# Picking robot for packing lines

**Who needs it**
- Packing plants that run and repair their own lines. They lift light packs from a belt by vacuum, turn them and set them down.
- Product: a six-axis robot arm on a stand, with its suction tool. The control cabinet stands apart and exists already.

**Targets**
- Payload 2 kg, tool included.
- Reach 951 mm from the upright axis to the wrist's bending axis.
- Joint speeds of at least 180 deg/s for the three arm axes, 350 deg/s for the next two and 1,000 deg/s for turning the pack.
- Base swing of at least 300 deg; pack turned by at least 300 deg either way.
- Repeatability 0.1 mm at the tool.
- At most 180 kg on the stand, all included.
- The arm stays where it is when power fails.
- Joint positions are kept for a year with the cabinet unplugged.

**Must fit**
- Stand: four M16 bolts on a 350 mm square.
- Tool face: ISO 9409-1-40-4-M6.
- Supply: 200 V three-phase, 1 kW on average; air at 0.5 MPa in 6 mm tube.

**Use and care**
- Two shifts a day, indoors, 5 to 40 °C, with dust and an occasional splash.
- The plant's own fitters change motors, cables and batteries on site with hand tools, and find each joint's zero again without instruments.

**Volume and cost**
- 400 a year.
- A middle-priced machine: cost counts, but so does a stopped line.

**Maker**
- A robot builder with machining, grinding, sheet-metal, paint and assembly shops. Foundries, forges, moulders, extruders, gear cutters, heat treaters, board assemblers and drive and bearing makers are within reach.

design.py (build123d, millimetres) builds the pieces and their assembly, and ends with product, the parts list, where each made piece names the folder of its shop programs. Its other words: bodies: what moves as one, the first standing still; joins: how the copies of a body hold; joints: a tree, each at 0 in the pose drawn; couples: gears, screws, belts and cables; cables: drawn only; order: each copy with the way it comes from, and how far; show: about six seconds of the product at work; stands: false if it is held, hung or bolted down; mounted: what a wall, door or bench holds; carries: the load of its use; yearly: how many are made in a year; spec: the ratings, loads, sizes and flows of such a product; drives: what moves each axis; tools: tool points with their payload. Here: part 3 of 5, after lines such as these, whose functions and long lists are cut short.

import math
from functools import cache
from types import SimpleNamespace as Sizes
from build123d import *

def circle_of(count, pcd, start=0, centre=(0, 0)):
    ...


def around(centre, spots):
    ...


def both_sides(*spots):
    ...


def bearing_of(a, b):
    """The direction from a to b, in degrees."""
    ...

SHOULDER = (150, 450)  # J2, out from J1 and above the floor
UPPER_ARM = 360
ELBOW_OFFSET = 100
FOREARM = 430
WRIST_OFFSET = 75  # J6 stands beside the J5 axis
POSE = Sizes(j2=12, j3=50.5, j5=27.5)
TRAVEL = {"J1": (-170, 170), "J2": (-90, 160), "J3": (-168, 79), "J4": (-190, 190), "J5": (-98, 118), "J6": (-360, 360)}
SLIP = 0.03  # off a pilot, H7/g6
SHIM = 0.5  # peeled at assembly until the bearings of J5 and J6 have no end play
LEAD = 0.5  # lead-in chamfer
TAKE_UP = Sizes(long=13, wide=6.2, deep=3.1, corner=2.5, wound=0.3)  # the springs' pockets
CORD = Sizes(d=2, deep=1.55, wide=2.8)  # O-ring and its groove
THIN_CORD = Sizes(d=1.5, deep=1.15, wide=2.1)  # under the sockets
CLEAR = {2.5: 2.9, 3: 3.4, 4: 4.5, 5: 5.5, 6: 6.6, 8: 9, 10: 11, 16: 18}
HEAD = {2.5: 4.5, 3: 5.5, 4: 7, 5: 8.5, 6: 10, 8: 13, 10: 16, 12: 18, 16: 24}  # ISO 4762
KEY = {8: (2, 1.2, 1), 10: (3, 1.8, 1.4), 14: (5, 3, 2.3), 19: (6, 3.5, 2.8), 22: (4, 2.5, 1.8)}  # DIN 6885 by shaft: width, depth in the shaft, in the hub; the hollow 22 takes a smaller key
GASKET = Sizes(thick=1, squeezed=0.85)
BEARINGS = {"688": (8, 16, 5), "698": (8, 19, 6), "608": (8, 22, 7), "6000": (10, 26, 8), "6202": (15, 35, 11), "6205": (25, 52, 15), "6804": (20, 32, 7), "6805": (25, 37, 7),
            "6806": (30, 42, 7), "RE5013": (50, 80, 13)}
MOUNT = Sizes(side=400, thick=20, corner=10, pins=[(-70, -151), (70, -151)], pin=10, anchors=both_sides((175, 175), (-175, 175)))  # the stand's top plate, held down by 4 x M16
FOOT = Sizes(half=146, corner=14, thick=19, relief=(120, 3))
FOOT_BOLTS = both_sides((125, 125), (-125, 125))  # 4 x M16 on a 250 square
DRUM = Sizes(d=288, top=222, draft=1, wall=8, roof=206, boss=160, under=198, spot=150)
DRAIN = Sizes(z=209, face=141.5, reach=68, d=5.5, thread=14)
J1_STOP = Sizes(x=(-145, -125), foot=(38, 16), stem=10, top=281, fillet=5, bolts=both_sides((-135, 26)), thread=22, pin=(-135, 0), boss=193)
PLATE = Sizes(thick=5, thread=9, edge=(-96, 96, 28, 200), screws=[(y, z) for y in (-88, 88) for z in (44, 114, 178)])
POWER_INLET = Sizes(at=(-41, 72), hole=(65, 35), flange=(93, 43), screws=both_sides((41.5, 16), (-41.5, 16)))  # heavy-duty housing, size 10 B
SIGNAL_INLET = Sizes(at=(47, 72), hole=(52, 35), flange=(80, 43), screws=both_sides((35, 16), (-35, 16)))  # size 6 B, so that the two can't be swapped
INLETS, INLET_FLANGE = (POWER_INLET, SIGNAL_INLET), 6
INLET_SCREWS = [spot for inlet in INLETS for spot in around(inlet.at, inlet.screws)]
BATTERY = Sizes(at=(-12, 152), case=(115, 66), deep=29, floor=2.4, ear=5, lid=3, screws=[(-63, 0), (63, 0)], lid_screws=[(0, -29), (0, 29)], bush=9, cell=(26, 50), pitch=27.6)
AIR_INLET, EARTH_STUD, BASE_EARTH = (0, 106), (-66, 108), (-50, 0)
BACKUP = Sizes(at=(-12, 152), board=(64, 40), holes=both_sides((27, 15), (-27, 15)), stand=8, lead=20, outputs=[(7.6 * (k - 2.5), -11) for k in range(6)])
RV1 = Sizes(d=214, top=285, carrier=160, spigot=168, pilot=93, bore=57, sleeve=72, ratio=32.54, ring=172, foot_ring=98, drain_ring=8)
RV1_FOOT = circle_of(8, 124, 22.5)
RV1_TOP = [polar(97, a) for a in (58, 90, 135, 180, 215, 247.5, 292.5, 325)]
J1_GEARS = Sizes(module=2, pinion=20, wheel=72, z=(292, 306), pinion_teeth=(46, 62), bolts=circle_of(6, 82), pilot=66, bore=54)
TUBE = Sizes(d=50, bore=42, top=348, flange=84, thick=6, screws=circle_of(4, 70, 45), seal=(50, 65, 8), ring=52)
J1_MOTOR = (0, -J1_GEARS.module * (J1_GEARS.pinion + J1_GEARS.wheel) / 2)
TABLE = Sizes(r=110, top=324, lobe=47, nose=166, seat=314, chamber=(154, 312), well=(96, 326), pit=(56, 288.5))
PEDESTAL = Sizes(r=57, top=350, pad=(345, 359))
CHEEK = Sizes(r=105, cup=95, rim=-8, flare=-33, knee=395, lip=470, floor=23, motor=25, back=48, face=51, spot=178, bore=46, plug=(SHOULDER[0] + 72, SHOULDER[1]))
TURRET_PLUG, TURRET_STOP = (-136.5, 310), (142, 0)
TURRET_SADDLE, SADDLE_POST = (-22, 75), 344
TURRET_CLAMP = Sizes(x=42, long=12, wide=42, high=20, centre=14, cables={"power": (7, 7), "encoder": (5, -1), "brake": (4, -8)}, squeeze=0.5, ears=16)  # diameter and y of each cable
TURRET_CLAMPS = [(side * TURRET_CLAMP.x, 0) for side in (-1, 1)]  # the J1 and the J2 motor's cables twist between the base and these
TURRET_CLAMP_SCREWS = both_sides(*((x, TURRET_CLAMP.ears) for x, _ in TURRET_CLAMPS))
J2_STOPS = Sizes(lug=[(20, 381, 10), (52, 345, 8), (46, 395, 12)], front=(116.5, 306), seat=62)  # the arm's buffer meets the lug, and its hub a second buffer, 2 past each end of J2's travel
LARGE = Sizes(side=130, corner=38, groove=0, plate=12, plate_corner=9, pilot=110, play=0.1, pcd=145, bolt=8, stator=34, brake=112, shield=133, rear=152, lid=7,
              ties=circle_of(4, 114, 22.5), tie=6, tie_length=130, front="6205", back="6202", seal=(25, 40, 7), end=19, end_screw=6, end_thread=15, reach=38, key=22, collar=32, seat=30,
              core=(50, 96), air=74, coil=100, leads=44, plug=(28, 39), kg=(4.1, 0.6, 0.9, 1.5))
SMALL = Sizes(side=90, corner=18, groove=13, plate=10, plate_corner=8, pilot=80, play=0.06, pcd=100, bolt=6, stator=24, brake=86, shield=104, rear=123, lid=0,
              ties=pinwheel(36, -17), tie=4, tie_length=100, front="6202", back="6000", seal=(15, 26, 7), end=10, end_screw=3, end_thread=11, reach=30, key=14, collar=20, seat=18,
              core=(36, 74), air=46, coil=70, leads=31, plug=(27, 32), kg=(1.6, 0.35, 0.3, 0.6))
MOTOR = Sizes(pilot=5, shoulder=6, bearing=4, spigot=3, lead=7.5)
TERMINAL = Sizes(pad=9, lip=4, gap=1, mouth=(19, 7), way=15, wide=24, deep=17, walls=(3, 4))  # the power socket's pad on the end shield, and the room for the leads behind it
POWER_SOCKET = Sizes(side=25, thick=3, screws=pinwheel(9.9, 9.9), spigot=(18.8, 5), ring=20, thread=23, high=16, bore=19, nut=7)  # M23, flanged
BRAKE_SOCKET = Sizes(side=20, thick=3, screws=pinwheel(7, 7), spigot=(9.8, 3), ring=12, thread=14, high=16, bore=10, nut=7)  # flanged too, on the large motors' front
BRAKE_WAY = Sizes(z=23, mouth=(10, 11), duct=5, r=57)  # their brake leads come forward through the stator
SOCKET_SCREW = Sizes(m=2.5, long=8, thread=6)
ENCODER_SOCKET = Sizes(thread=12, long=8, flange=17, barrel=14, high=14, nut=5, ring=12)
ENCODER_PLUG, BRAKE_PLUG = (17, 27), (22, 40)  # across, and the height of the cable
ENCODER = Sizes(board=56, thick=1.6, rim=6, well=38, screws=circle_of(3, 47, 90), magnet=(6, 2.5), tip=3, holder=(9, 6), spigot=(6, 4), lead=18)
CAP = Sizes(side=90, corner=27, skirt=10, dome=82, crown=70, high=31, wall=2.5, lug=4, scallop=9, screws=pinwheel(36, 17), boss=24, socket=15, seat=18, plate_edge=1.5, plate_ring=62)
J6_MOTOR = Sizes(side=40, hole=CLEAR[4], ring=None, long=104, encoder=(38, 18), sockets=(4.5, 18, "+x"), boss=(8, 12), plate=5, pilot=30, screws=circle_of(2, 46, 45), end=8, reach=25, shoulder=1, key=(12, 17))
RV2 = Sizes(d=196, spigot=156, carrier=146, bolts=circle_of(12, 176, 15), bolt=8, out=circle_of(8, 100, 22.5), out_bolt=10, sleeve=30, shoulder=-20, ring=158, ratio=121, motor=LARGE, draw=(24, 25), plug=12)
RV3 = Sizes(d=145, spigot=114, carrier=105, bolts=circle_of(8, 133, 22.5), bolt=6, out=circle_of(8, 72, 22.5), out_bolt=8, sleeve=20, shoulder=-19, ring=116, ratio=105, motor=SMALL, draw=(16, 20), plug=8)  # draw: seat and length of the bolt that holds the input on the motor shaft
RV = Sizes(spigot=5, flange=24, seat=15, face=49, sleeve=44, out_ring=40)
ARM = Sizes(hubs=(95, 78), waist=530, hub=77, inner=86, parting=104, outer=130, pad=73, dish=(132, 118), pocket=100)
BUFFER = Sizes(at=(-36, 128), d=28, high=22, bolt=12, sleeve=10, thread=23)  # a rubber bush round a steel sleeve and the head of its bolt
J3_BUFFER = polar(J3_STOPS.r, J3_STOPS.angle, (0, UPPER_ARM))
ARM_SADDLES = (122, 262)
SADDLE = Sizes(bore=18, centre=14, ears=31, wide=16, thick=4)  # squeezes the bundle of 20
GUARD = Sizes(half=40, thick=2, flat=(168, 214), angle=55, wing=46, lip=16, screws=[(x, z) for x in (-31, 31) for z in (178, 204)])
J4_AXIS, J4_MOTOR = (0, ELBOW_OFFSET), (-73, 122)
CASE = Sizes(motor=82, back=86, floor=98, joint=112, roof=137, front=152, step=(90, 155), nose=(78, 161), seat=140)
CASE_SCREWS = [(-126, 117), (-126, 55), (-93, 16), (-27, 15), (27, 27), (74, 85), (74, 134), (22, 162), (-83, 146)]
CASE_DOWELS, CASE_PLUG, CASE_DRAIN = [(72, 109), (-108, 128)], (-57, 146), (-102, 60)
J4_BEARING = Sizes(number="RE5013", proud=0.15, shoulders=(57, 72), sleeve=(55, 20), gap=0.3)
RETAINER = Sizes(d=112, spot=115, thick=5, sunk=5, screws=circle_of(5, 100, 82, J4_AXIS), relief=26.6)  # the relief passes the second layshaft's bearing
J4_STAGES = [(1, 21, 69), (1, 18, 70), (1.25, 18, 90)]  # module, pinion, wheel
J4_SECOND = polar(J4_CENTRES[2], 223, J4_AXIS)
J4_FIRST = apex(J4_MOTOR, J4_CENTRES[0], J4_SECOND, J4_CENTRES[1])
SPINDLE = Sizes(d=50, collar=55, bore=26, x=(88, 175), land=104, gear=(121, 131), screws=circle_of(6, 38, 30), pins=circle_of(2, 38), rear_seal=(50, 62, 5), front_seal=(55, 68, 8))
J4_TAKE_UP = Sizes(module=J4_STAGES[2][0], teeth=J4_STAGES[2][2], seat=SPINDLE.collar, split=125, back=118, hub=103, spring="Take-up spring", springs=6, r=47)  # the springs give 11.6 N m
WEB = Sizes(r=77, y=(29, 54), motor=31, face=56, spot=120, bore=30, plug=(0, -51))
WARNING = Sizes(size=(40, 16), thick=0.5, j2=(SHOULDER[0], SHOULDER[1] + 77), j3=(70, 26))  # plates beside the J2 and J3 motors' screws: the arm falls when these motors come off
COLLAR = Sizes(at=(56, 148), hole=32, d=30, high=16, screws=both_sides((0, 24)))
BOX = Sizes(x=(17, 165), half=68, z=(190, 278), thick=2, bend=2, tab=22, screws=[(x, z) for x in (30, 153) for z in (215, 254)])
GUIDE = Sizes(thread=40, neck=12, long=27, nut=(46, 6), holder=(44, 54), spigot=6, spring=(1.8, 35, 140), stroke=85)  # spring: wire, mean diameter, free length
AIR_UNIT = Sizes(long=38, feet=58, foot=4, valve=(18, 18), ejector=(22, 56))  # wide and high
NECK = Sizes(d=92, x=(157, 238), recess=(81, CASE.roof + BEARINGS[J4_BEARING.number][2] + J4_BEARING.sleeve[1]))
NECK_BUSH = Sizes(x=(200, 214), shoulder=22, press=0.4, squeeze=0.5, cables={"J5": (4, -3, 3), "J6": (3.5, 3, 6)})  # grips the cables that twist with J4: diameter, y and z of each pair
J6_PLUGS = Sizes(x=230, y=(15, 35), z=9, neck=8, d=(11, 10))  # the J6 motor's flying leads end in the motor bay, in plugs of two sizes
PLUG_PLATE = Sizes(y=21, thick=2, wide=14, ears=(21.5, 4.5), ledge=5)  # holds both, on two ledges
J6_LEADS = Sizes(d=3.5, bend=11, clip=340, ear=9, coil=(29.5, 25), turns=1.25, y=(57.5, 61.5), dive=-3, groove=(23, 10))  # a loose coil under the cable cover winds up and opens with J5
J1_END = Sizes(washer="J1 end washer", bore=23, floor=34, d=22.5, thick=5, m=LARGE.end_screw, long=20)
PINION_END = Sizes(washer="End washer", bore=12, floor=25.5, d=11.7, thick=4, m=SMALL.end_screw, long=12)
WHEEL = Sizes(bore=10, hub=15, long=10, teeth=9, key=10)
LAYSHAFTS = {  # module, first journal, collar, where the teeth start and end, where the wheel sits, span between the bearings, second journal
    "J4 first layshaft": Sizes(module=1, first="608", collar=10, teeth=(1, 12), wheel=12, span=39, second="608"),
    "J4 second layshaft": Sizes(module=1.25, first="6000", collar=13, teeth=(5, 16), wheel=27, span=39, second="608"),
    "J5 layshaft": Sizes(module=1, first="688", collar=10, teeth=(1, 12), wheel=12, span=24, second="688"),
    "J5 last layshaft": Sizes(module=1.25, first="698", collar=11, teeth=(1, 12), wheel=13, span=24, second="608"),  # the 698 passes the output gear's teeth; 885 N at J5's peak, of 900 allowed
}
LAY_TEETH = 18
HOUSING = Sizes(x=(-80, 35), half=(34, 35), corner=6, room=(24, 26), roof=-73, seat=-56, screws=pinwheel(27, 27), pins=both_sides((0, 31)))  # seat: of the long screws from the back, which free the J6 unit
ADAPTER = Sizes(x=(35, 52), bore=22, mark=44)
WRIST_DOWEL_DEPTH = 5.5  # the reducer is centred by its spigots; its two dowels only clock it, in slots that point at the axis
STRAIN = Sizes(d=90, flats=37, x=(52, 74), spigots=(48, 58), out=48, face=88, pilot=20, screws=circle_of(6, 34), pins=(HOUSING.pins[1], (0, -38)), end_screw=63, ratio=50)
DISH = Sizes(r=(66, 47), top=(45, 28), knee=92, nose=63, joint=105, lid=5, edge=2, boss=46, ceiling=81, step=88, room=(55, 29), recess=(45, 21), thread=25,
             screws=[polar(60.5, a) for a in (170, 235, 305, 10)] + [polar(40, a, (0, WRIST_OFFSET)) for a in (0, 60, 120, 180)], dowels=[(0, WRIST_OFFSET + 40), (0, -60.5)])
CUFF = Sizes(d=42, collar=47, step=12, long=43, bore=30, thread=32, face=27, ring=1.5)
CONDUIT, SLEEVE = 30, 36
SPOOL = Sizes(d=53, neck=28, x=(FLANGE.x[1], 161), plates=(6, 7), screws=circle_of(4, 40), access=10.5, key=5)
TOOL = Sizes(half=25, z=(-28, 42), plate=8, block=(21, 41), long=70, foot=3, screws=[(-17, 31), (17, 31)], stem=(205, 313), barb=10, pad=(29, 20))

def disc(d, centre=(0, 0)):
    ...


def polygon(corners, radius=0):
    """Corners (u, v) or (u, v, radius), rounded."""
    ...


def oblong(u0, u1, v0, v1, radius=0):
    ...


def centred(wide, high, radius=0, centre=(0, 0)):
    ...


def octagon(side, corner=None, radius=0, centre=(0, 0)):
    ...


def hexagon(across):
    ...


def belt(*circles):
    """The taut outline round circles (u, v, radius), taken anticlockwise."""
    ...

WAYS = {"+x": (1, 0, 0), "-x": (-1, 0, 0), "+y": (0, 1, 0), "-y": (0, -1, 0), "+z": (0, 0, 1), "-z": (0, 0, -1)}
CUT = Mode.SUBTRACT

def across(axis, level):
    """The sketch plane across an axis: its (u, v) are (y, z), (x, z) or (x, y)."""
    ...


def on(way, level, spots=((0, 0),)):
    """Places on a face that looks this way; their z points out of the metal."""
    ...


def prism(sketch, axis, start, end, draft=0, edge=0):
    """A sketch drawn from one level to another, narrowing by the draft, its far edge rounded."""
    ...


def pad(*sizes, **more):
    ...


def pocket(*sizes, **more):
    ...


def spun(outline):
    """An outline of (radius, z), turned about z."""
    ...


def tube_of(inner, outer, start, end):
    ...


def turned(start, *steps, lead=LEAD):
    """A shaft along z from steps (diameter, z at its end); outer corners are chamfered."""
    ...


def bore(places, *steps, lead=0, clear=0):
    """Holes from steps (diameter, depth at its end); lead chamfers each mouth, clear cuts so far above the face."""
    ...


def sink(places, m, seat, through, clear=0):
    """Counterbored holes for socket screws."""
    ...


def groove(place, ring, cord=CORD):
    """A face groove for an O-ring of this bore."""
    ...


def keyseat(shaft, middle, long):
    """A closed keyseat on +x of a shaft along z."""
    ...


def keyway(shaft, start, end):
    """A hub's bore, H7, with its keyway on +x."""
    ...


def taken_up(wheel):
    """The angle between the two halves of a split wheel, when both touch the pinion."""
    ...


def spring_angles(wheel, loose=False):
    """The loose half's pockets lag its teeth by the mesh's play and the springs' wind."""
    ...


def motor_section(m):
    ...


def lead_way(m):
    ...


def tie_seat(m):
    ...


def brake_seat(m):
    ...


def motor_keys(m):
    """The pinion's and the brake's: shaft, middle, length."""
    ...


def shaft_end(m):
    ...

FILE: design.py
def make_j1_input():
    low = J1_GEARS.z[0]
    with BuildPart() as sleeve:
        add(turned(RV1.top - 33.95, (RV1.sleeve, RV1.top - 26), (RV1.sleeve + 8, RV1.top - 16), (RV1.sleeve, RV1.top - 5), (96, low), (J1_GEARS.pilot - SLIP, low + 6)))
        bore(on("+z", low + 6), (J1_GEARS.bore, low))
        bore(on("+z", low, J1_GEARS.bolts), (5, 10))
    return sleeve.part


def make_rv_case(rv):
    with BuildPart() as case:
        add(turned(-RV.spigot, (rv.spigot - SLIP, 0), (rv.d, RV.flange), lead=1))
        bore(on("+z", RV.flange), (rv.carrier + 0.1, 2 * RV.flange))
        add(tube_of(rv.carrier, rv.carrier + 8.1, 5.95, 18.05), mode=CUT)  # main bearing
        bore(on("+z", RV.flange, rv.bolts), (HEAD[rv.bolt] + 0.6, RV.flange - RV.seat), (CLEAR[rv.bolt], RV.flange))
        groove(on("-z", 0)[0], rv.ring)
    return case.part


def make_rv_carrier(rv):
    with BuildPart() as carrier:
        add(turned(1 - RV.spigot, (rv.carrier - SLIP, 6), (rv.carrier + 8, 18), (rv.carrier - SLIP, RV.face)))
        bore(on("+z", RV.face), (rv.sleeve - 6, RV.face - RV.sleeve - 1), (rv.sleeve + 0.1, 2 * RV.face))
        bore(on("+z", RV.face, rv.out), (rv.out_bolt, 20))
        groove(on("+z", RV.face)[0], RV.out_ring)
    return carrier.part


def make_rv_input(rv):
    with BuildPart() as sleeve:
        add(turned(rv.shoulder, (rv.sleeve, RV.sleeve)))
        keyway(rv.motor.end, rv.shoulder, rv.shoulder + rv.motor.reach - 4)
        sink(on("+z", RV.sleeve), rv.motor.end_screw, RV.sleeve - rv.draw[0], RV.sleeve)
    return sleeve.part


def make_strain_case():
    start, end = STRAIN.x
    with BuildPart() as case:
        add(turned(start - 3, (STRAIN.spigots[0] - SLIP, start), (STRAIN.d, end), (STRAIN.spigots[1] - SLIP, end + 4), lead=1))
        add(prism(centred(2 * STRAIN.flats, 2 * STRAIN.d), "z", 0, 2 * end), mode=Mode.INTERSECT)
        bore(on("+z", end + 4), (STRAIN.out + 0.1, end - start + 1.05), (30, end))
        add(tube_of(STRAIN.out, STRAIN.out + 10.1, end - 10.05, end - 2.95), mode=CUT)  # crossed-roller bearing
        bore(on("+z", end, HOUSING.screws), (CLEAR[4], end - start))
        bore(on("-z", start, STRAIN.pins[:1]) + on("+z", end, STRAIN.pins[1:]), (4, WRIST_DOWEL_DEPTH))
    return case.part


def make_strain_output():
    start, end = STRAIN.x
    with BuildPart() as cup:
        add(turned(start + 3, (STRAIN.out, end - 10), (STRAIN.out + 10, end - 3), (STRAIN.out, STRAIN.face)))
        bore(on("-z", start + 3), (42.1, 13))
        bore(on("+z", STRAIN.face), (STRAIN.pilot, 4), (8, STRAIN.face - start))
        bore(on("+z", STRAIN.face, STRAIN.screws), (4, 10))
    return cup.part


def make_wave_generator():
    """Its end screw draws it against the motor shaft's shoulder."""
    start, shoulder = STRAIN.x[0], ADAPTER.x[0] + J6_MOTOR.shoulder
    with BuildPart() as generator:
        add(turned(shoulder, (18, start + 5), (42, start + 15)))
        keyway(J6_MOTOR.end, shoulder, ADAPTER.x[0] + J6_MOTOR.reach + 0.5)
        sink(on("+z", start + 15), 3, start + 15 - STRAIN.end_screw, 15)
    return generator.part


def winding_slots(m):
    return circle_of(12, (m.air + m.coil) / 2, 15), (m.coil - m.air) / 2 - 5


def make_stator(m):
    slots, d = winding_slots(m)
    with BuildPart() as stator:
        pad(motor_section(m), "z", m.stator, m.brake)
        pad(disc(m.coil - SLIP), "z", m.stator, m.stator - MOTOR.spigot)
        bore(on("+z", m.brake), (m.coil, m.brake - m.core[1]), (m.air, m.brake))
        bore(on("-z", m.stator - MOTOR.spigot), (m.coil - 4, m.core[0] - m.stator + MOTOR.spigot))
        bore(on("+z", m.core[1], slots), (d, m.core[1] - m.core[0]))
        bore(on("+z", m.brake, m.ties), (CLEAR[m.tie], m.brake - m.stator))
        if m is LARGE:
            bore(on("+z", m.brake, [(0, -BRAKE_WAY.r)]), (BRAKE_WAY.duct, m.brake - m.stator))
    return stator.part


def make_winding(m):
    slots, d = winding_slots(m)
    with BuildPart() as winding:
        add([tube_of(m.air + 3, m.coil - 4.5, z, z + way * 8) for z, way in zip(m.core, (-1, 1))])
        add([prism(disc(d, spot), "z", *m.core) for spot in slots])
    return winding.part


def make_magnet_rotor(m):
    with BuildPart() as rotor:
        add(tube_of(m.seat, m.air - 1.2, *m.core))
        add([prism(oblong(m.air / 2 - 3.5, m.air, -1, 1), "z", *m.core).rotate(Axis.Z, 45 * k) for k in range(8)], mode=CUT)  # between the poles
    return rotor.part


def make_brake(m):
    with BuildPart() as brake:
        pad(motor_section(m), "z", m.brake, m.shield)
        add(turned(m.brake - MOTOR.spigot, (m.coil - SLIP, m.brake + 1), (m.air - SLIP, m.shield + 1.5)))
        bore(on("+z", m.shield + 1.5), (BEARINGS[m.back][1] + 1, m.shield))
        add(tube_of(m.seat, m.air + 2, m.shield - 8.2, m.shield - 4.8), mode=CUT)
        bore(on("+z", m.shield, m.ties), (CLEAR[m.tie], m.shield - m.brake))
        bore(on("+z", m.shield, lead_way(m)), (MOTOR.lead, m.shield))
    return brake.part


def make_brake_disc(m):
    with BuildPart() as plate:
        add(turned(m.core[1] + 2, (brake_seat(m) + 11, m.shield - 8), (m.air, m.shield - 5), (brake_seat(m) + 11, m.shield - 1), (BEARINGS[m.back][0] + 8, m.shield + 1.7)))
        keyway(brake_seat(m), m.core[1], m.shield + 2)
        bore(on("-z", m.core[1] + 2), (brake_seat(m), 1), lead=0.3)
    return plate.part


def make_wrist_motor(m):
    with BuildPart() as motor:
        pad(octagon(m.side, 4), "z", 0, m.plate)
        pad(octagon(m.side, 4).cut(*(disc(11, spot) for spot in around((0, 0), [(u * 1.04, v * 1.04) for u, v in m.screws]))).faces().sort_by(SortBy.AREA)[-1], "z", m.plate, m.long - m.encoder[1])
        pad(disc(m.encoder[0]), "z", m.plate, m.long, edge=2)
        add(prism(centred(*m.boss, 2), "z", m.side / 2 - 1, m.side / 2 + m.sockets[0]).moved(Pos(0, 0, m.sockets[1]) * on(m.sockets[2], 0)[0]))  # keyed plugs, or the outlet of flying leads
        add(turned(-2.5, (m.pilot - SLIP, 1)))
        bore(on("-z", -2.5), (22, 2.5), (m.end + 4.1, 32.55))
        bore(on("+z", m.plate, m.screws), (m.hole, m.plate))
        if m.ring:
            groove(on("-z", 0)[0], m.ring)
    return motor.part


def make_wrist_motor_shaft(m):
    with BuildPart() as shaft:
        add(turned(-m.reach, (m.end - SLIP / 2, -m.shoulder), (m.end + 4, 30), lead=0.3))
        keyseat(m.end, -m.key[1], m.key[0])
        bore(on("-z", -m.reach), (3, 9))
    return shaft.part


def make_inline_plug(d):
    """Its threaded neck points down from z = 0."""
    seat = PLUG_PLATE.y + PLUG_PLATE.thick
    low, high = (y - seat for y in J6_PLUGS.y)
    return turned(low, (J6_PLUGS.neck, 0), (d, high - 3), (d - 2, high), lead=0.3)


def make_neck_bush():
    """Slit to each hole, drawn without the slits; it is pressed into the forearm's bore, which closes it on the cables."""
    start, end = NECK_BUSH.x
    with BuildPart() as bush:
        add(turned(start, (SPINDLE.bore + NECK_BUSH.press, end), lead=1))
        for d, y, z in NECK_BUSH.cables.values():
            bore(on("+z", end, both_sides((y, z))), (d - NECK_BUSH.squeeze, end - start))
    return bush.part


def make_turret_clamp():
    """Stands on z = 0; the cables run along x. Its screws draw two halves together, drawn as one"""
    c = TURRET_CLAMP
    with BuildPart() as clamp:
        pad(centred(c.long, c.wide, 2), "z", 0, c.high, edge=1)
        for d, y in c.cables.values():
            bore(on("+x", c.long / 2, [(y, c.centre)]), (d - c.squeeze, c.long), lead=LEAD)
        bore(on("+z", c.high, both_sides((0, c.ears))), (CLEAR[4], c.high))
    return clamp.part


def make_lead_clip():
    """Stands on z = 0; the two leads run along x."""
    wide, high = 2 * J6_LEADS.d, J6_LEADS.d - 0.3
    with BuildPart() as clip:
        pad(polygon([(-wide / 2 - 1.5, 0), (wide / 2 + 1.5, 0), (wide / 2 + 1.5, high + 1.5, 3), (-wide / 2 - 1.5, high + 1.5, 3)]), "x", -4, 4)
        pad(oblong(-4, 4, -J6_LEADS.ear - 4, 0), "z", 0, 1.5)
        pocket(polygon([(-wide / 2, -1), (wide / 2, -1), (wide / 2, high, 1.5), (-wide / 2, high, 1.5)]), "x", -4, 4)
        bore(on("+z", 1.5, [(0, -J6_LEADS.ear)]), (CLEAR[3], 1.5))
    return clip.part


def make_earth_lug():
    """The wire leaves along +x."""
    with BuildPart() as lug:
        pad(belt((0, 0, 5), (7, 0, 2)), "z", 0, 1)
        add(turned(7, (4.5, 16), lead=0.2).moved(Pos(0, 0, 2.25) * Location(Plane.YZ)))
        bore(on("+z", 1), (5.3, 1))
    return lug.part


def make_encoder_socket():
    """It is fitted to the loose cap, by a locknut."""
    s = ENCODER_SOCKET
    with BuildPart() as socket:
        add(turned(-s.long, (s.thread, 0), (s.flange, 4), (s.barrel, s.high), lead=0.3))
        bore(on("+z", s.high), (s.thread - 4, 8))
        groove(on("-z", 0)[0], s.ring, THIN_CORD)
    return socket.part


def make_flanged_socket(s):
    with BuildPart() as socket:
        pad(centred(s.side, s.side, 2), "z", 0, s.thick)
        add(turned(-s.spigot[1], (s.spigot[0], 1), (s.thread - 2, s.nut - 1), (s.thread, s.high), lead=0.3))
        bore(on("+z", s.high), (s.bore, 10))
        bore(on("+z", s.thick, s.screws), (CLEAR[SOCKET_SCREW.m], s.thick))
        groove(on("-z", 0)[0], s.ring, THIN_CORD)
    return socket.part


def make_plug(thread, nut, d, high):
    """A right-angle plug on its socket, from the start of its nut; the cable leaves along +x."""
    with BuildPart() as plug:
        add(turned(nut, (d, max(0.55 * high, nut + 11)), (0.8 * d, high + 0.4 * d), lead=min(0.08 * d, (d - thread) / 4)))
        add(turned(0, (0.66 * d, 0.9 * d), (0.86 * d, 1.3 * d), lead=0.05 * d).moved(Pos(0, 0, high) * Location(Plane.YZ)))
        bore(on("-z", nut), (thread, 9.5))
    return plug.part


def make_saddle():
    """Stands on z = 0; the harness runs along y. Its screws draw two halves together, drawn as one"""
    r, t = SADDLE.centre, SADDLE.thick
    with BuildPart() as saddle:
        pad(polygon([(-r, 0), (r, 0), (r, 2 * r, r - 0.5), (-r, 2 * r, r - 0.5)]), "y", -SADDLE.wide / 2, SADDLE.wide / 2)
        pad(centred(2 * SADDLE.ears + 12, SADDLE.wide), "z", 0, t)
        pocket(disc(SADDLE.bore, (0, r)), "y", -SADDLE.wide, SADDLE.wide)
        bore(on("+z", t, [(-SADDLE.ears, 0), (SADDLE.ears, 0)]), (CLEAR[5], t))
    return saddle.part


def make_collar():
    """Stands on z = 0, the harness's axis; two halves, drawn as one"""
    (_, ear), t = COLLAR.screws[0], SADDLE.thick
    with BuildPart() as collar:
        pad(belt((0, ear, 6), (0, 0, COLLAR.hole / 2 + 4), (0, -ear, 6), (0, 0, COLLAR.hole / 2 + 4)), "z", 0, t)
        add(turned(t - 1, (COLLAR.d, COLLAR.high), lead=1))
        bore(on("+z", COLLAR.high), (SADDLE.bore, COLLAR.high), lead=1)
        bore(on("+z", t, COLLAR.screws), (CLEAR[5], t))
    return collar.part


def make_buffer():
    with BuildPart() as bush:
        add(turned(0, (BUFFER.d, BUFFER.high), lead=2))
        bore(on("+z", BUFFER.high), (HEAD[BUFFER.bolt] - 0.4, BUFFER.high))
    return bush.part


def make_inlet(size):
    """Bulkhead housing with its contact insert."""
    (wide, high), half = size.hole, size.hole[0] / 2 - 4
    with BuildPart() as inlet:
        pad(centred(*size.flange, 4), "z", 0, INLET_FLANGE)
        pad(centred(wide + 6, high + 4, 4), "z", INLET_FLANGE, 28)
        pad(centred(wide - 2, high - 2, 3), "z", 0, -14)
        pocket(polygon([(-half, -13), (half, -13), (half, 13), (6 - half, 13), (-half, 7)]), "z", 28, 12)
        bore(on("+z", INLET_FLANGE, size.screws), (CLEAR[4], INLET_FLANGE))
    return inlet.part


def cell_spots():
    return [((k - 1.5) * BATTERY.pitch, 0) for k in range(4)]


def make_battery_case():
    """Its leads leave through a bush in the floor."""
    with BuildPart() as case:
        pad(centred(*BATTERY.case, 3), "z", 0, BATTERY.deep)
        pad(centred(BATTERY.case[0] + 24, 14, 3), "z", 0, BATTERY.ear)
        add(tube_of(5, BATTERY.bush, -PLATE.thick - 0.5, 0))
        for u, _ in cell_spots():
            pocket(centred(BATTERY.cell[0] + 0.6, BATTERY.cell[1], 0, (u, 0)), "z", BATTERY.deep, BATTERY.floor)
        bore(on("+z", BATTERY.ear, BATTERY.screws), (CLEAR[4], BATTERY.ear))
        bore(on("+z", BATTERY.deep, BATTERY.lid_screws), (3, 9))
    return case.part

def make_battery_lid():
    with BuildPart() as lid:
        pad(centred(*BATTERY.case, 3), "z", 0, BATTERY.lid, edge=1)
        bore(on("+z", BATTERY.lid, BATTERY.lid_screws), (CLEAR[3], BATTERY.lid))
    return lid.part


def make_cell():
    return turned(-BATTERY.cell[1] / 2, (BATTERY.cell[0], BATTERY.cell[1] / 2 - 1.5), (7, BATTERY.cell[1] / 2))


def make_spacer():
    with BuildPart() as spacer:
        pad(hexagon(5.5), "z", 0, BACKUP.stand)
        pad(disc(3), "z", 0, -PLATE.thick)
        bore(on("+z", BACKUP.stand), (3, 6))
    return spacer.part


def make_union():
    """Push-in bulkhead union for 6 mm tube."""
    with BuildPart() as union:
        add(turned(-12, (12, 0), (13, 19), (10, 22)))
        pad(hexagon(17), "z", 0, 5)
        bore(on("+z", 22), (6.2, 34))
    return union.part


def make_regulator():
    with BuildPart() as regulator:
        add(turned(-8, (12, 0), (30, 18), (18, 22), lead=2))
        bore(on("+z", 22), (6.2, 30))
    return regulator.part


def make_grommet():
    with BuildPart() as grommet:
        add(turned(-BOX.thick - 1.5, (16, -BOX.thick), (12, 0), (16, 1.5), lead=0.3))
        bore(on("+z", 1.5), (7, 6))
    return grommet.part


def make_sleeve_grommet(hole, long):
    """A slit plug for a hole of this length, which squeezes the two leads."""
    with BuildPart() as grommet:
        add(turned(-long, (hole + 0.3, 0), (hole + 1.4, 1), lead=0.3))
        for way, level in (("+z", 1), ("-z", -long)):
            bore(on(way, level, [(J6_LEADS.dive, 0)]), (2 * J6_LEADS.d - 0.5, long), lead=1)
    return grommet.part


def make_air_unit(wide, high):
    """A valve or an ejector, on two feet."""
    with BuildPart() as unit:
        pad(centred(AIR_UNIT.feet, wide, 2), "z", 0, AIR_UNIT.foot)
        pad(centred(AIR_UNIT.long, wide, 2), "z", AIR_UNIT.foot, high, edge=1.5)
        bore(on("+z", AIR_UNIT.foot, [(-24, 0), (24, 0)]), (CLEAR[4], AIR_UNIT.foot))
    return unit.part


def make_cuff():
    with BuildPart() as cuff:
        add(turned(-10, (CUFF.thread, 0), (CUFF.collar, CUFF.step), (CUFF.d + 1, GUIDE.long), (CUFF.d, CUFF.long), lead=1))
        bore(on("+z", CUFF.long), (CUFF.bore + 1, 30), (24, CUFF.long + 10))
    return cuff.part


def make_conduit_guide():
    with BuildPart() as guide:
        add(turned(-GUIDE.neck, (GUIDE.thread, 0), (CUFF.collar, CUFF.step), (CUFF.d + 1, GUIDE.long), lead=1))
        bore(on("+z", GUIDE.long), (CONDUIT + 1, GUIDE.long + GUIDE.neck), lead=2)
    return guide.part


def make_conduit_ring(long, spigot=0):
    """A split ring that locks into the conduit's ribs; a spigot centres the spring."""
    wire, mean, _ = GUIDE.spring
    with BuildPart() as ring:
        add(turned(0, (CUFF.d, long), *[(mean - wire - 0.4, long + spigot)] * bool(spigot), lead=LEAD))
        bore(on("-z", 0), (CONDUIT - 1, long + spigot))
    return ring.part


def make_swivel_socket():
    long = DISH.nose - CUFF.face
    with BuildPart() as socket:
        add(turned(-6.5, (DISH.thread, 0), (CUFF.d + 2, long - 2), (CUFF.collar, long), lead=0.5))
        pad(octagon(CUFF.collar - 1, None, 3), "z", 2, 16)
        bore(on("+z", long), (CUFF.thread, 11), (16, long + 7))
    return socket.part


def make_stem():
    """Pad holder, from the foot's upper face at z = 0."""
    foot = SPOOL.x[1] + TOOL.plate + TOOL.long
    with BuildPart() as stem:
        add(turned(foot - TOOL.stem[1] - 5, (6, foot - TOOL.stem[1]), (7, -TOOL.foot - 6), (8, 0), (7, foot - TOOL.stem[0] - TOOL.barb), (4.6, foot - TOOL.stem[0]), lead=0.3))
        pad(hexagon(11), "z", 0, 4)
        bore(on("+z", foot - TOOL.stem[0]), (3, 2 * TOOL.stem[1]))
    return stem.part


def make_suction_pad():
    r, high = TOOL.pad[0] / 2, TOOL.pad[1]
    return spun([(3, 0), (6, 0), (6, -4), (r, -0.5 * high), (r - 5, -0.7 * high), (r - 2, -high), (r - 3.2, -high), (r - 6.5, -0.7 * high), (r - 2.2, -0.5 * high), (3, -6)])


FRAMES = {"base": Pos(0, 0, MOUNT.thick) * Rot(0, 0, -90)}
FRAMES["turret"] = FRAMES["base"]
FRAMES["upper arm"] = FRAMES["turret"] * Pos(SHOULDER[0], 0, SHOULDER[1]) * Rot(0, POSE.j2, 0)
FRAMES["elbow"] = FRAMES["upper arm"] * Pos(0, 0, UPPER_ARM) * Rot(0, POSE.j3, 0)
FRAMES["forearm"] = FRAMES["elbow"] * Pos(0, 0, ELBOW_OFFSET)
FRAMES["wrist"] = FRAMES["forearm"] * Pos(FOREARM, 0, 0) * Rot(0, POSE.j5, 0)
FRAMES["flange"] = FRAMES["wrist"] * Pos(0, 0, WRIST_OFFSET)
FLIP = Rot(180, 0, 0)

PLACES, PLACE_OF, BODIES, JOINS, JOINTS, COUPLES, DRIVES = {}, {}, {name: [] for name in FRAMES}, [], [], [], []


def put(piece, body, *places):
    """Enters copies of a piece on a body; gives their names."""
    names = []
    for place in places or [FRAMES[body]]:
        PLACES.setdefault(piece, []).append(place)
        names.append(f"{piece}-{len(PLACES[piece])}")
        PLACE_OF[names[-1]] = place
    BODIES.setdefault(body, []).extend(names)
    return names


def spots_on(frame, way, level, spots=((0, 0),)):
    return [FRAMES.get(frame, frame) * place for place in on(way, level, spots)] if isinstance(frame, str) else [frame * place for place in on(way, level, spots)]


def fit(piece, body, way, level, spots=((0, 0),), frame=None):
    """Copies that stand on a face of a link."""
    return put(piece, body, *spots_on(frame or body, way, level, spots))


def axle(body, axis, spot=(0, 0), level=0, angle=0):
    """A place whose z lies along an axis of the link (+x, -y or +z)."""
    return FRAMES[body] * across(axis, level).location * Pos(*spot) * Rot(0, 0, angle)


def point(place, local=(0, 0, 0)):
    return [round(v, 4) for v in (place * Pos(*local)).position]


def direction(place, way="+z"):
    return [round(v, 6) for v in ((place * Pos(*WAYS.get(way, way))).position - place.position).normalized()]


def step(names, frame=None, way="+z", travel=150):
    """Puts copies in from a side of a link, or along their own z."""
    return {"put": names, "from": direction(FRAMES[frame] if isinstance(frame, str) else frame or PLACE_OF[names[0]], way), "travel": travel}


def along(names, *legs):
    """Puts copies in round a corner; the legs (place, way, length) lead out from where they sit."""
    return {"put": names, "path": [[length * v for v in direction(place, way)] for place, way, length in legs]}


def group(name, steps, frame, way="+z", travel=200):
    return [{"group": name, "steps": steps}, step(["@" + name], frame, way, travel)]


def first(names):
    return {"put": names}


def screws(size, body, way, level, spots, frame=None, kind="Screw"):
    return step(fit(f"{kind} {size}", body, way, level, spots, frame), travel=60 + int(size.split("x")[1]))


def sealed(size, body, way, level, spots, kind="Screw"):
    """Screws or plugs on bonded sealing washers."""
    return [step(fit("Sealing washer " + size.split("x")[0], body, way, level, spots), travel=60), screws(size, body, way, level + int(way[0] + "1"), spots, kind=kind)]


def join(a, b, how="press"):
    JOINS.extend([one, b[0], how] for one in a)
    return a


def bearing(number, place, fixed, housing, turning, shaft):
    """A ball bearing that starts at a place and runs along its z."""
    # the inner ring is pressed; the outer one is a push fit (H7) that the shoulders shut in, and a motor's rear one slides against its wave washer
    return join(put(f"Bearing {number} outer ring", fixed, place), housing) + join(put(f"Bearing {number} inner ring", turning, place), shaft)


def shim(number, body, place):
    """Behind the outer ring of a bearing that starts at this place."""
    return step(put(f"Shim {number}", body, place * Pos(0, 0, -SHIM)))


def seal(sizes, body, place, housing):
    return join(put("Lip seal {}x{}x{}".format(*sizes), body, place), housing)


def o_ring(d, body, place, cord=CORD):
    """In a groove under this place."""
    return put(f"O-ring {d}x{cord.d}", body, place * Pos(0, 0, -cord.deep / 2))


def key(shaft, long, body, place, middle):
    return step(put(f"Key {KEY[shaft][0]}x{long}", body, place * Pos(shaft / 2 - KEY[shaft][1], 0, middle)), way="+x", travel=20)


def dowels(size, body, way, level, spots, holder, frame=None):
    """Pressed halfway into a face."""
    sunk = int(way[0] + "1") * int(size.split("x")[1]) / 2
    return step(join(fit("Dowel " + size, body, way, level - sunk, spots, frame), holder), travel=30)


def buffer(name, body, way, level, spot):
    """Steel sleeve and bolt, with the rubber bush pushed over them."""
    place = spots_on(body, way, level, [spot])[0]
    sleeve, bolt = put("Buffer sleeve", body, place), screws(f"M{BUFFER.bolt}x30", body, "+z", BUFFER.sleeve, [(0, 0)], place)
    return [step(sleeve, travel=40), bolt, step(join(put(name, body, place), bolt["put"]), travel=40)]


def hinge(name, parent, body, place, way="+z", travel=None):
    JOINTS.append({"name": name, "type": "hinge", "on": parent, "moves": body, "at": point(place), "axis": direction(place, way), **({"range": travel} if travel else {})})


def couple(follows, drive, ratio, between, **more):
    COUPLES.append({"follows": follows, "drive": drive, "ratio": ratio, "between": between, **more})


def meshed(centre, teeth, mate, mate_teeth, mate_angle):
    """The angle at which a gear's teeth fall into its mate's."""
    line = bearing_of(mate, centre)
    return line + 180 + 180 / teeth - (mate_angle - line) * mate_teeth / teeth


def take_up(joint, wheel, body, place, way):
    """The springs, loose half and circlip of a split wheel, from this side."""
    springs = put(wheel.spring, body, *(place * Rot(0, 0, angle) * Pos(wheel.r, -TAKE_UP.long / 2, wheel.split) * Rot(-90, 0, 0) for angle in spring_angles(wheel)))
    clip = put(f"Circlip {wheel.seat}", body, place * Pos(0, 0, wheel.back) * (FLIP if way == "+z" else Location()))
    return [step(springs, place, way, 60), step(put(f"{joint} take-up gear", body, place * Rot(0, 0, taken_up(wheel))), place, way, 60), step(clip, place, way, 40)]


def sealed_socket(joint, name, size, body, place):
    """A socket with the O-ring in its flange."""
    return group(f"{joint} {name.lower()}", [first(put(name, body, place)), step(o_ring(size.ring, body, place * FLIP, THIN_CORD), travel=30)], place, travel=40)


def flanged_socket(joint, name, size, body, place):
    return sealed_socket(joint, name, size, body, place) + [screws(f"M{SOCKET_SCREW.m}x{SOCKET_SCREW.long}", body, "+z", size.thick, size.screws, place)]


for name, parent, body, way, posed in (("J1", "base", "turret", "+z", 0), ("J2", "turret", "upper arm", "+y", POSE.j2), ("J3", "upper arm", "elbow", "+y", POSE.j3),
                                       ("J4", "elbow", "forearm", "+x", 0), ("J5", "forearm", "wrist", "+y", POSE.j5), ("J6", "wrist", "flange", "+x", 0)):
    hinge(name, parent, body, FRAMES[body], way, [end - posed for end in TRAVEL[name]])

PLUGS = {}  # joint: where its motor's cables end


def servo(joint, m, body, place, angle, ways, pinion=None):
    """Builds a motor aside, plugs it in with its power, encoder and brake cables leaving these ways, and mounts it; gives the steps and its pinion."""
    size, rotor, spin = "Large" if m is LARGE else "Small", joint + " rotor", place * Rot(0, 0, angle)
    flange, shield = put(f"{size} motor flange", body, place), put(f"{size} end shield", body, place)
    shaft = put(f"{size} motor shaft", rotor, spin)
    magnets, stator = join(put(f"{size} magnet rotor", rotor, spin), shaft, "glue"), put(f"{size} stator", body, place)
    cap_place, rim = place * Pos(0, 0, m.rear + m.lid + GASKET.squeezed), m.rear + ENCODER.rim
    power, signal, brake = (spots_on(frame, "-y", -out, [(0, z)])[0] for frame, out, z in
                            ((place, m.side / 2 + TERMINAL.pad, (m.shield + m.rear) / 2), (cap_place, CAP.side / 2, CAP.socket), (place, m.side / 2, BRAKE_WAY.z)))
    holder = join(put("Magnet holder", rotor, spin * Pos(0, 0, shaft_end(m))), shaft, "glue")
    pinion_key, brake_key = (key(d, long, rotor, spin, middle) for d, middle, long in motor_keys(m))
    cap = [first(put("Encoder cap", body, cap_place)), *sealed_socket(joint, "Encoder socket", ENCODER_SOCKET, body, signal),
           along(put("Locknut", body, signal * FLIP * Pos(0, 0, 4.22)), (signal, "-z", 8), (place, "-z", 40))]
    plate = group(joint + " cap plate", [first(put("Cap plate", body, place)), step(o_ring(CAP.plate_ring, body, place * Pos(0, 0, m.rear) * FLIP))], place) if m.lid else []
    steps = [first(flange), step(seal(m.seal, body, place * Pos(0, 0, m.seal[2] - MOTOR.pilot) * FLIP, flange)),  # its lip faces the grease
             *group(joint + " armature", [first(shaft), step(bearing(m.front, place * Pos(0, 0, MOTOR.bearing), body, flange, rotor, shaft), way="-z"), step(magnets), brake_key], place),
             step(stator + put(f"{size} stator winding", body, place), travel=200), step(put(f"{size} brake", body, place) + put(f"{size} brake disc", rotor, spin)),
             step(bearing(m.back, place * Pos(0, 0, m.shield + 2), body, shield, rotor, shaft)),
             step(put(f"Wave washer {m.back}", body, place * Pos(0, 0, m.shield + 2 + BEARINGS[m.back][2]))), step(shield),
             *plate, screws(f"M{m.tie}x{m.tie_length}", body, "+z", tie_seat(m), m.ties, place), step(put("Cap gasket", body, place * Pos(0, 0, m.rear + m.lid))),
             step(holder), step(join(put("Encoder magnet", rotor, spin * Pos(0, 0, m.rear + ENCODER.tip - ENCODER.magnet[1])), holder, "glue")),
             step(put("Encoder board", body, place * Pos(0, 0, rim))), screws("M3x6", body, "+z", rim + ENCODER.thick, ENCODER.screws, place, "Button screw"),
             *group(joint + " cap", cap, place), screws("M4x10", body, "+z", CAP.lug, CAP.screws, cap_place), *flanged_socket(joint, "Power socket", POWER_SOCKET, body, power),
             *(flanged_socket(joint, "Brake socket", BRAKE_SOCKET, body, brake) if m is LARGE else []), step(o_ring(m.pilot + 2, body, place * FLIP)), pinion_key]
    gear = None
    if pinion:
        gear = put(pinion, rotor, spin * Pos(0, 0, -MOTOR.shoulder) * FLIP)
        steps += [step(gear), *end_bolt(J1_END if m is LARGE else PINION_END, rotor, PLACE_OF[gear[0]])]
    PLUGS[joint] = Sizes(body=body, place=place, motor=m, ends={})
    for (kind, name, socket, (d, high)), way in zip((("power", f"{size} power plug", power, m.plug), ("encoder", "Encoder plug", signal, ENCODER_PLUG), ("brake", "Brake plug", brake, BRAKE_PLUG)), ways):
        plug = socket * Rot(0, 0, bearing_of((0, 0), direction(socket.inverse() * FRAMES[body], way)))
        PLUGS[joint].ends[kind] = plug * Pos(1.3 * d, 0, high)
        steps.append(step(put(name, body, plug), travel=30))
    hinge(rotor, body, rotor, place, "-z")
    DRIVES.append((joint, stator + magnets))
    mount = group(joint + " motor", steps, place, travel=260) + [screws(f"M{m.bolt}x{2 * m.plate + 1 if m.lid else 2 * m.plate}", body, "+z", m.plate, circle_of(4, m.pcd, 45), place) | {"travel": 220}]
    return mount, gear


def end_bolt(end, body, place):
    """Draws a pinion against the motor shaft's shoulder."""
    return [step(put(end.washer, body, place * Pos(0, 0, end.floor)), travel=50), screws(f"M{end.m}x{end.long}", body, "+z", end.floor + end.thick, [(0, 0)], place)]


def cycloidal(joint, rv, body, place, output, output_place, spin):
    """The three parts of a J2 or J3 reducer, with its O-rings, built aside. The carrier turns with the upper arm; at J3 it is the case that moves."""
    case, carrier, sleeve = put(f"{joint} reducer case", body, place), put(f"{joint} reducer carrier", output, output_place), put(f"{joint} reducer input", joint + " rotor", spin)
    couple(joint + " rotor", joint, rv.ratio if joint == "J2" else -rv.ratio, sleeve + carrier, unit=True)
    steps = [first(case + carrier + sleeve), step(o_ring(rv.ring, body, place * FLIP)), step(o_ring(RV.out_ring, output, output_place * Pos(0, 0, RV.face)))]
    return group(joint + " reducer", steps, place) + [screws(f"M{rv.bolt}x{30 if rv is RV2 else 25}", body, "+z", RV.seat, rv.bolts, place)]


def draw_bolt(joint, rv, place):
    """Draws a reducer's input against the motor shaft's shoulder."""
    return screws(f"M{rv.motor.end_screw}x{rv.draw[1]}", joint + " rotor", "+z", rv.draw[0], [(0, 0)], place) | {"travel": 100}


def layshaft(name, piece, teeth, parent, place, housings):
    """A pinion shaft with its keyed wheel, built aside; and its two bearings."""
    s = LAYSHAFTS[piece]
    shaft = put(piece, name, place)
    wheel = join(put(f"Wheel {teeth}", name, place * Pos(0, 0, s.wheel)), shaft)
    steps = [first(shaft), key(WHEEL.bore, WHEEL.key, name, place, s.wheel + WHEEL.long / 2 + 0.5), step(wheel, travel=60),
             step(bearing(s.first, place * FLIP, parent, housings[0], name, shaft), travel=30), step(bearing(s.second, place * Pos(0, 0, s.span), parent, housings[1], name, shaft), travel=30)]
    return steps, shaft, wheel


def saddle(body, place, way="+z"):
    return [step(put("Harness saddle", body, place), way=way), screws("M5x12", body, "+z", SADDLE.thick, [(-SADDLE.ears, 0), (SADDLE.ears, 0)], place)]


def base_steps():
    """Base, J1 reducer, cable tube and centre gear."""
    base, B = put("Base", "base"), FRAMES["base"]
    pinion_angle = meshed(J1_MOTOR, J1_GEARS.pinion, (0, 0), J1_GEARS.wheel, 0)
    carrier, sleeve, gear = put("J1 reducer carrier", "base"), put("J1 reducer input", "J1 centre gear", B), put("Centre gear", "J1 centre gear", B)
    hinge("J1 centre gear", "turret", "J1 centre gear", B)
    couple("J1 centre gear", "J1", -RV1.ratio, sleeve + carrier, unit=True)
    reducer = [first(carrier + put("J1 reducer case", "turret") + sleeve), step(o_ring(RV1.foot_ring, "base", spots_on("base", "-z", DRUM.top)[0])),
               step(o_ring(RV1.drain_ring, "base", spots_on("base", "-z", DRUM.top, [(DRAIN.reach, 0)])[0])),
               step(o_ring(RV1.ring, "turret", B * Pos(0, 0, RV1.top))), step(gear), screws("M5x16", "J1 centre gear", "+z", J1_GEARS.z[1] - 6, J1_GEARS.bolts, B)]
    earth = spots_on("base", "-z", DRUM.under, [BASE_EARTH])[0] * Rot(0, 0, 180)
    steps = [first(base), *group("J1 reducer", reducer, B), screws("M10x40", "base", "-z", DRUM.under, RV1_FOOT) | {"travel": 260},
             step(o_ring(TUBE.ring, "base", spots_on("base", "-z", DRUM.under)[0]), travel=220), step(put("Cable tube", "base"), way="-z", travel=380),
             screws("M5x16", "base", "-z", DRUM.under - TUBE.thick, TUBE.screws) | {"travel": 230}, screws("M8x12", "base", "+x", DRAIN.face, [(0, DRAIN.z)]),  # the drain plug, with thread sealant
             step(put("Earth lug", "base", earth), travel=220), screws("M5x6", "base", "+z", 1, [(0, 0)], earth, "Earth screw") | {"travel": 220},
             dowels("10x24", "base", "+z", DRUM.top, [J1_STOP.pin], base), step(put("J1 stop", "base")), screws("M10x35", "base", "+z", DRUM.top + J1_STOP.foot[1], J1_STOP.bolts)]
    plate = put("Mounting plate", "base", B * Pos(0, 0, -MOUNT.thick))
    pins = step(join(fit("Dowel 10x24", "base", "+z", -15, MOUNT.pins), plate), travel=30)
    return [first(plate), pins, *group("base", steps, B, travel=40), screws("M16x35", "base", "+z", FOOT.thick, FOOT_BOLTS, kind="Foot bolt")], pinion_angle, gear


def panel_steps():
    """The connector plate with all that it carries."""
    place = axle("base", "x", level=-FOOT.half - PLATE.thick)
    deep, inside = BATTERY.deep, PLATE.thick + BACKUP.stand
    case_place = spots_on(place, "-z", 0, [BATTERY.at])[0]
    steps = [first(put("Connector plate", "base", place)), step(fit("Power inlet", "base", "-z", 0, [POWER_INLET.at], place)), step(fit("Cable inlet", "base", "-z", 0, [SIGNAL_INLET.at], place)),
             screws("M4x10", "base", "-z", -INLET_FLANGE, INLET_SCREWS, place), step(fit("Air union", "base", "-z", 0, [AIR_INLET], place)),
             step(fit("Locknut", "base", "+z", PLATE.thick, [AIR_INLET], place)), step(fit("Earth lug", "base", "+z", PLATE.thick, [EARTH_STUD], place)),
             screws("M5x6", "base", "+z", PLATE.thick + 1, [EARTH_STUD], place, "Earth screw"), step(fit("Board spacer", "base", "+z", PLATE.thick, around(BACKUP.at, BACKUP.holes), place)),
             step(put("Battery board", "base", place * Pos(*BACKUP.at, inside))), screws("M3x6", "base", "+z", inside + ENCODER.thick, around(BACKUP.at, BACKUP.holes), place, "Button screw"),
             step(put("Battery case", "base", case_place)), screws("M4x10", "base", "+z", BATTERY.ear, BATTERY.screws, case_place),
             step(put("Cell", "base", *(case_place * Pos(u, 0, BATTERY.floor + BATTERY.cell[0] / 2) * Rot(90 if k % 2 else -90, 0, 0) for k, (u, _) in enumerate(cell_spots()))), case_place),
             step(put("Battery lid", "base", case_place * Pos(0, 0, deep))), screws("M3x10", "base", "+z", deep + BATTERY.lid, BATTERY.lid_screws, case_place, "Button screw")]
    return group("connector plate", steps, "base", "-x") + [screws("M5x12", "base", "-x", -FOOT.half - PLATE.thick, PLATE.screws)]


def turret_steps(pinion_angle, centre_gear):
    """Turret, J2 reducer, upper arm and the two large motors."""
    T, turret, arm = FRAMES["turret"], put("Turret", "turret"), put("Upper arm", "upper arm")
    j1, pinion = servo("J1", LARGE, "turret", T * Pos(*J1_MOTOR, PEDESTAL.pad[1]) * Rot(0, 0, -90), pinion_angle + 90, ("-z", "+y", "+y"), "J1 pinion")
    couple("J1 rotor", "J1 centre gear", J1_GEARS.wheel / J1_GEARS.pinion, pinion + centre_gear)
    j2_place = axle("turret", "y", SHOULDER, CHEEK.motor)
    j2, _ = servo("J2", LARGE, "turret", j2_place, 0, ("+y", "-x", "-y"))
    seat_of = lambda body, spot: axle(body, "y", spot, CHEEK.face) * FLIP
    table = [first(turret), step(seal(TUBE.seal, "turret", T * Pos(0, 0, TABLE.chamber[1] + TUBE.seal[2]) * FLIP, turret)),
             screws("M12x20", "turret", "-z", RV1.top, [TURRET_STOP]), *sealed("M8x12", "turret", "-y", TURRET_PLUG[0], [(0, TURRET_PLUG[1])]), *sealed("M6x10", "turret", "-y", CHEEK.motor, [CHEEK.plug]),
             *buffer("J2 buffer", "turret", "+y", J2_STOPS.seat, J2_STOPS.front),
             step(join(fit("Warning plate", "turret", "-y", CHEEK.motor, [WARNING.j2]), turret, "glue"))]
    wet = [spot for spot in RV1_TOP if math.dist(spot, J1_MOTOR) < TABLE.well[0] / 2]  # in the grease under the motor
    return [*group("turret", table, T, travel=120), screws("M8x45", "turret", "+z", TABLE.seat, [spot for spot in RV1_TOP if spot not in wet]) | {"travel": 300}, *sealed("M8x45", "turret", "+z", TABLE.seat, wet), *j1,
            *saddle("turret", T * Pos(*TURRET_SADDLE, SADDLE_POST), "+y"),
            along(fit("Turret clamp", "turret", "+z", PEDESTAL.top, TURRET_CLAMPS), (T, "+z", 40), (T, "-x", 10), (T, "+z", 220)), screws("M4x30", "turret", "+z", PEDESTAL.top + TURRET_CLAMP.high, TURRET_CLAMP_SCREWS) | {"travel": 260},
            *cycloidal("J2", RV2, "turret", seat_of("turret", SHOULDER), "upper arm", seat_of("upper arm", (0, 0)), seat_of("turret", SHOULDER)),
            step(arm, way="+y"), screws("M10x35", "upper arm", "+y", ARM.dish[1], RV2.out), *j2, draw_bolt("J2", RV2, seat_of("turret", SHOULDER)),
            *sealed(f"M{RV2.plug}x20", "upper arm", "+y", ARM.dish[1] - 1, [(0, 0)]),
            *buffer("J2 buffer", "upper arm", "-y", ARM.pad, BUFFER.at), *buffer("J3 buffer", "upper arm", "-y", ARM.inner, J3_BUFFER)]


def guard_steps():
    steps = [one for z in ARM_SADDLES for one in saddle("upper arm", spots_on("upper arm", "+y", ARM.outer, [(0, z)])[0])]
    return steps + [step(put("Harness guard", "upper arm"), way="+y"), screws("M5x10", "upper arm", "+y", ARM.outer + GUARD.thick, GUARD.screws)]


def elbow_steps():
    """The J4 gear case with its train, the J3 reducer, the forearm and the two small motors."""
    E, housing, cover = FRAMES["elbow"], put("Elbow housing", "elbow"), put("J4 gear cover", "elbow")
    at = lambda spot, x, angle=0: axle("elbow", "x", spot, x, angle)
    spindle = put("J4 spindle", "forearm", axle("forearm", "x"))
    (_, motor_teeth, first_teeth), (_, _, second_teeth), (_, _, last_teeth) = J4_STAGES
    output = [first(spindle), *take_up("J4", J4_TAKE_UP, "forearm", PLACE_OF[spindle[0]], "-z"), dowels("5x12", "forearm", "+x", SPINDLE.x[1], SPINDLE.pins, spindle)]
    second_angle = meshed(J4_SECOND, LAY_TEETH, J4_AXIS, last_teeth, taken_up(J4_TAKE_UP) / 2)
    first_angle = meshed(J4_FIRST, LAY_TEETH, J4_SECOND, second_teeth, second_angle)
    first_steps, first_shaft, first_wheel = layshaft("J4 first layshaft", "J4 first layshaft", first_teeth, "elbow", at(J4_FIRST, CASE.floor, first_angle), (housing, cover))
    second_steps, second_shaft, second_wheel = layshaft("J4 second layshaft", "J4 second layshaft", second_teeth, "elbow", at(J4_SECOND, CASE.roof, second_angle) * FLIP, (cover, housing))
    # the motor faces the other way, and is turned so that its plugs stand to the left
    j4, pinion = servo("J4", SMALL, "elbow", at(J4_MOTOR, CASE.motor, -90) * FLIP, -90 - meshed(J4_MOTOR, motor_teeth, J4_FIRST, first_teeth, first_angle), ("+x", "+z"), "Motor pinion")
    for name, spot in (("J4 first layshaft", J4_FIRST), ("J4 second layshaft", J4_SECOND)):
        hinge(name, "elbow", name, at(spot, CASE.joint))
    couple("J4 second layshaft", "J4", -last_teeth / LAY_TEETH, second_shaft + spindle)
    couple("J4 first layshaft", "J4 second layshaft", -second_teeth / LAY_TEETH, first_shaft + second_wheel)
    couple("J4 rotor", "J4 first layshaft", -first_teeth / motor_teeth, pinion + first_wheel)
    sideways = lambda spot, mate: (0, *(a - b for a, b in zip(spot, mate)))
    # each layshaft has its bearings pressed on alone; a nest with the housing's three bores holds the meshed train while it goes into the cover
    train = output + group("J4 second layshaft", second_steps, E, sideways(J4_SECOND, J4_AXIS), 100) + group("J4 first layshaft", first_steps, E, sideways(J4_FIRST, J4_SECOND), 100)
    front = [first(cover), step(seal(SPINDLE.front_seal, "elbow", at(J4_AXIS, CASE.nose[1]) * FLIP, cover), way="-z"),
             step(bearing(J4_BEARING.number, at(J4_AXIS, CASE.roof), "elbow", cover, "forearm", spindle), way="-z"),
             step(put("Bearing retainer", "elbow", at(J4_AXIS, CASE.roof - RETAINER.thick)), way="-z"), *sealed("M5x16", "elbow", "+x", CASE.front - RETAINER.sunk, RETAINER.screws),
             *sealed("M6x10", "elbow", "+x", CASE.front - 5, [CASE_PLUG]), *group("J4 train", train, E, "-x"),
             step(join(put("Seal sleeve", "forearm", at(J4_AXIS, NECK.recess[1] - J4_BEARING.sleeve[1])), spindle))]
    j3, _ = servo("J3", SMALL, "elbow", axle("elbow", "y", (0, 0), WEB.motor, -90), 90, ("+y", "+z"))
    seat_of = lambda body, spot: axle(body, "y", spot, WEB.face) * FLIP
    steps = [first(housing), step(join(put("Warning plate", "elbow", spots_on("elbow", "-y", WEB.y[0], [WARNING.j3])[0] * Rot(0, 0, 90)), housing, "glue")),
             step(seal(SPINDLE.rear_seal, "elbow", at(J4_AXIS, CASE.floor - 1 - SPINDLE.rear_seal[2]), housing)),
             *sealed("M6x10", "elbow", "-x", CASE.back + 2, [CASE_DRAIN]), *sealed("M6x10", "elbow", "-y", WEB.motor, [WEB.plug]),
             step(join(fit("Dowel 4x16", "elbow", "+x", CASE.joint - 8, CASE_DOWELS), housing)), *group("J4 cover", front, E, "+x"),
             screws("M5x45", "elbow", "+x", CASE.seat + 6, CASE_SCREWS), *group("forearm", forearm_steps(), E, "+x"), screws("M5x100", "forearm", "-x", SPINDLE.x[0], SPINDLE.screws) | {"travel": 220},
             *cycloidal("J3", RV3, "elbow", seat_of("elbow", (0, 0)), "upper arm", seat_of("upper arm", (0, UPPER_ARM)), seat_of("elbow", (0, 0))), *j3, draw_bolt("J3", RV3, seat_of("elbow", (0, 0))), *j4,
             step(fit("Harness collar", "elbow", "+y", WEB.y[1], [COLLAR.at])), screws("M5x12", "elbow", "+y", WEB.y[1] + SADDLE.thick, around(COLLAR.at, COLLAR.screws))]
    return group("elbow", steps, E, "-y", 60) + [screws("M8x40", "upper arm", "+y", ARM.outer - 1, around((0, UPPER_ARM), RV3.out)), *sealed(f"M{RV3.plug}x12", "upper arm", "+y", ARM.outer - 1, [(0, UPPER_ARM)])]
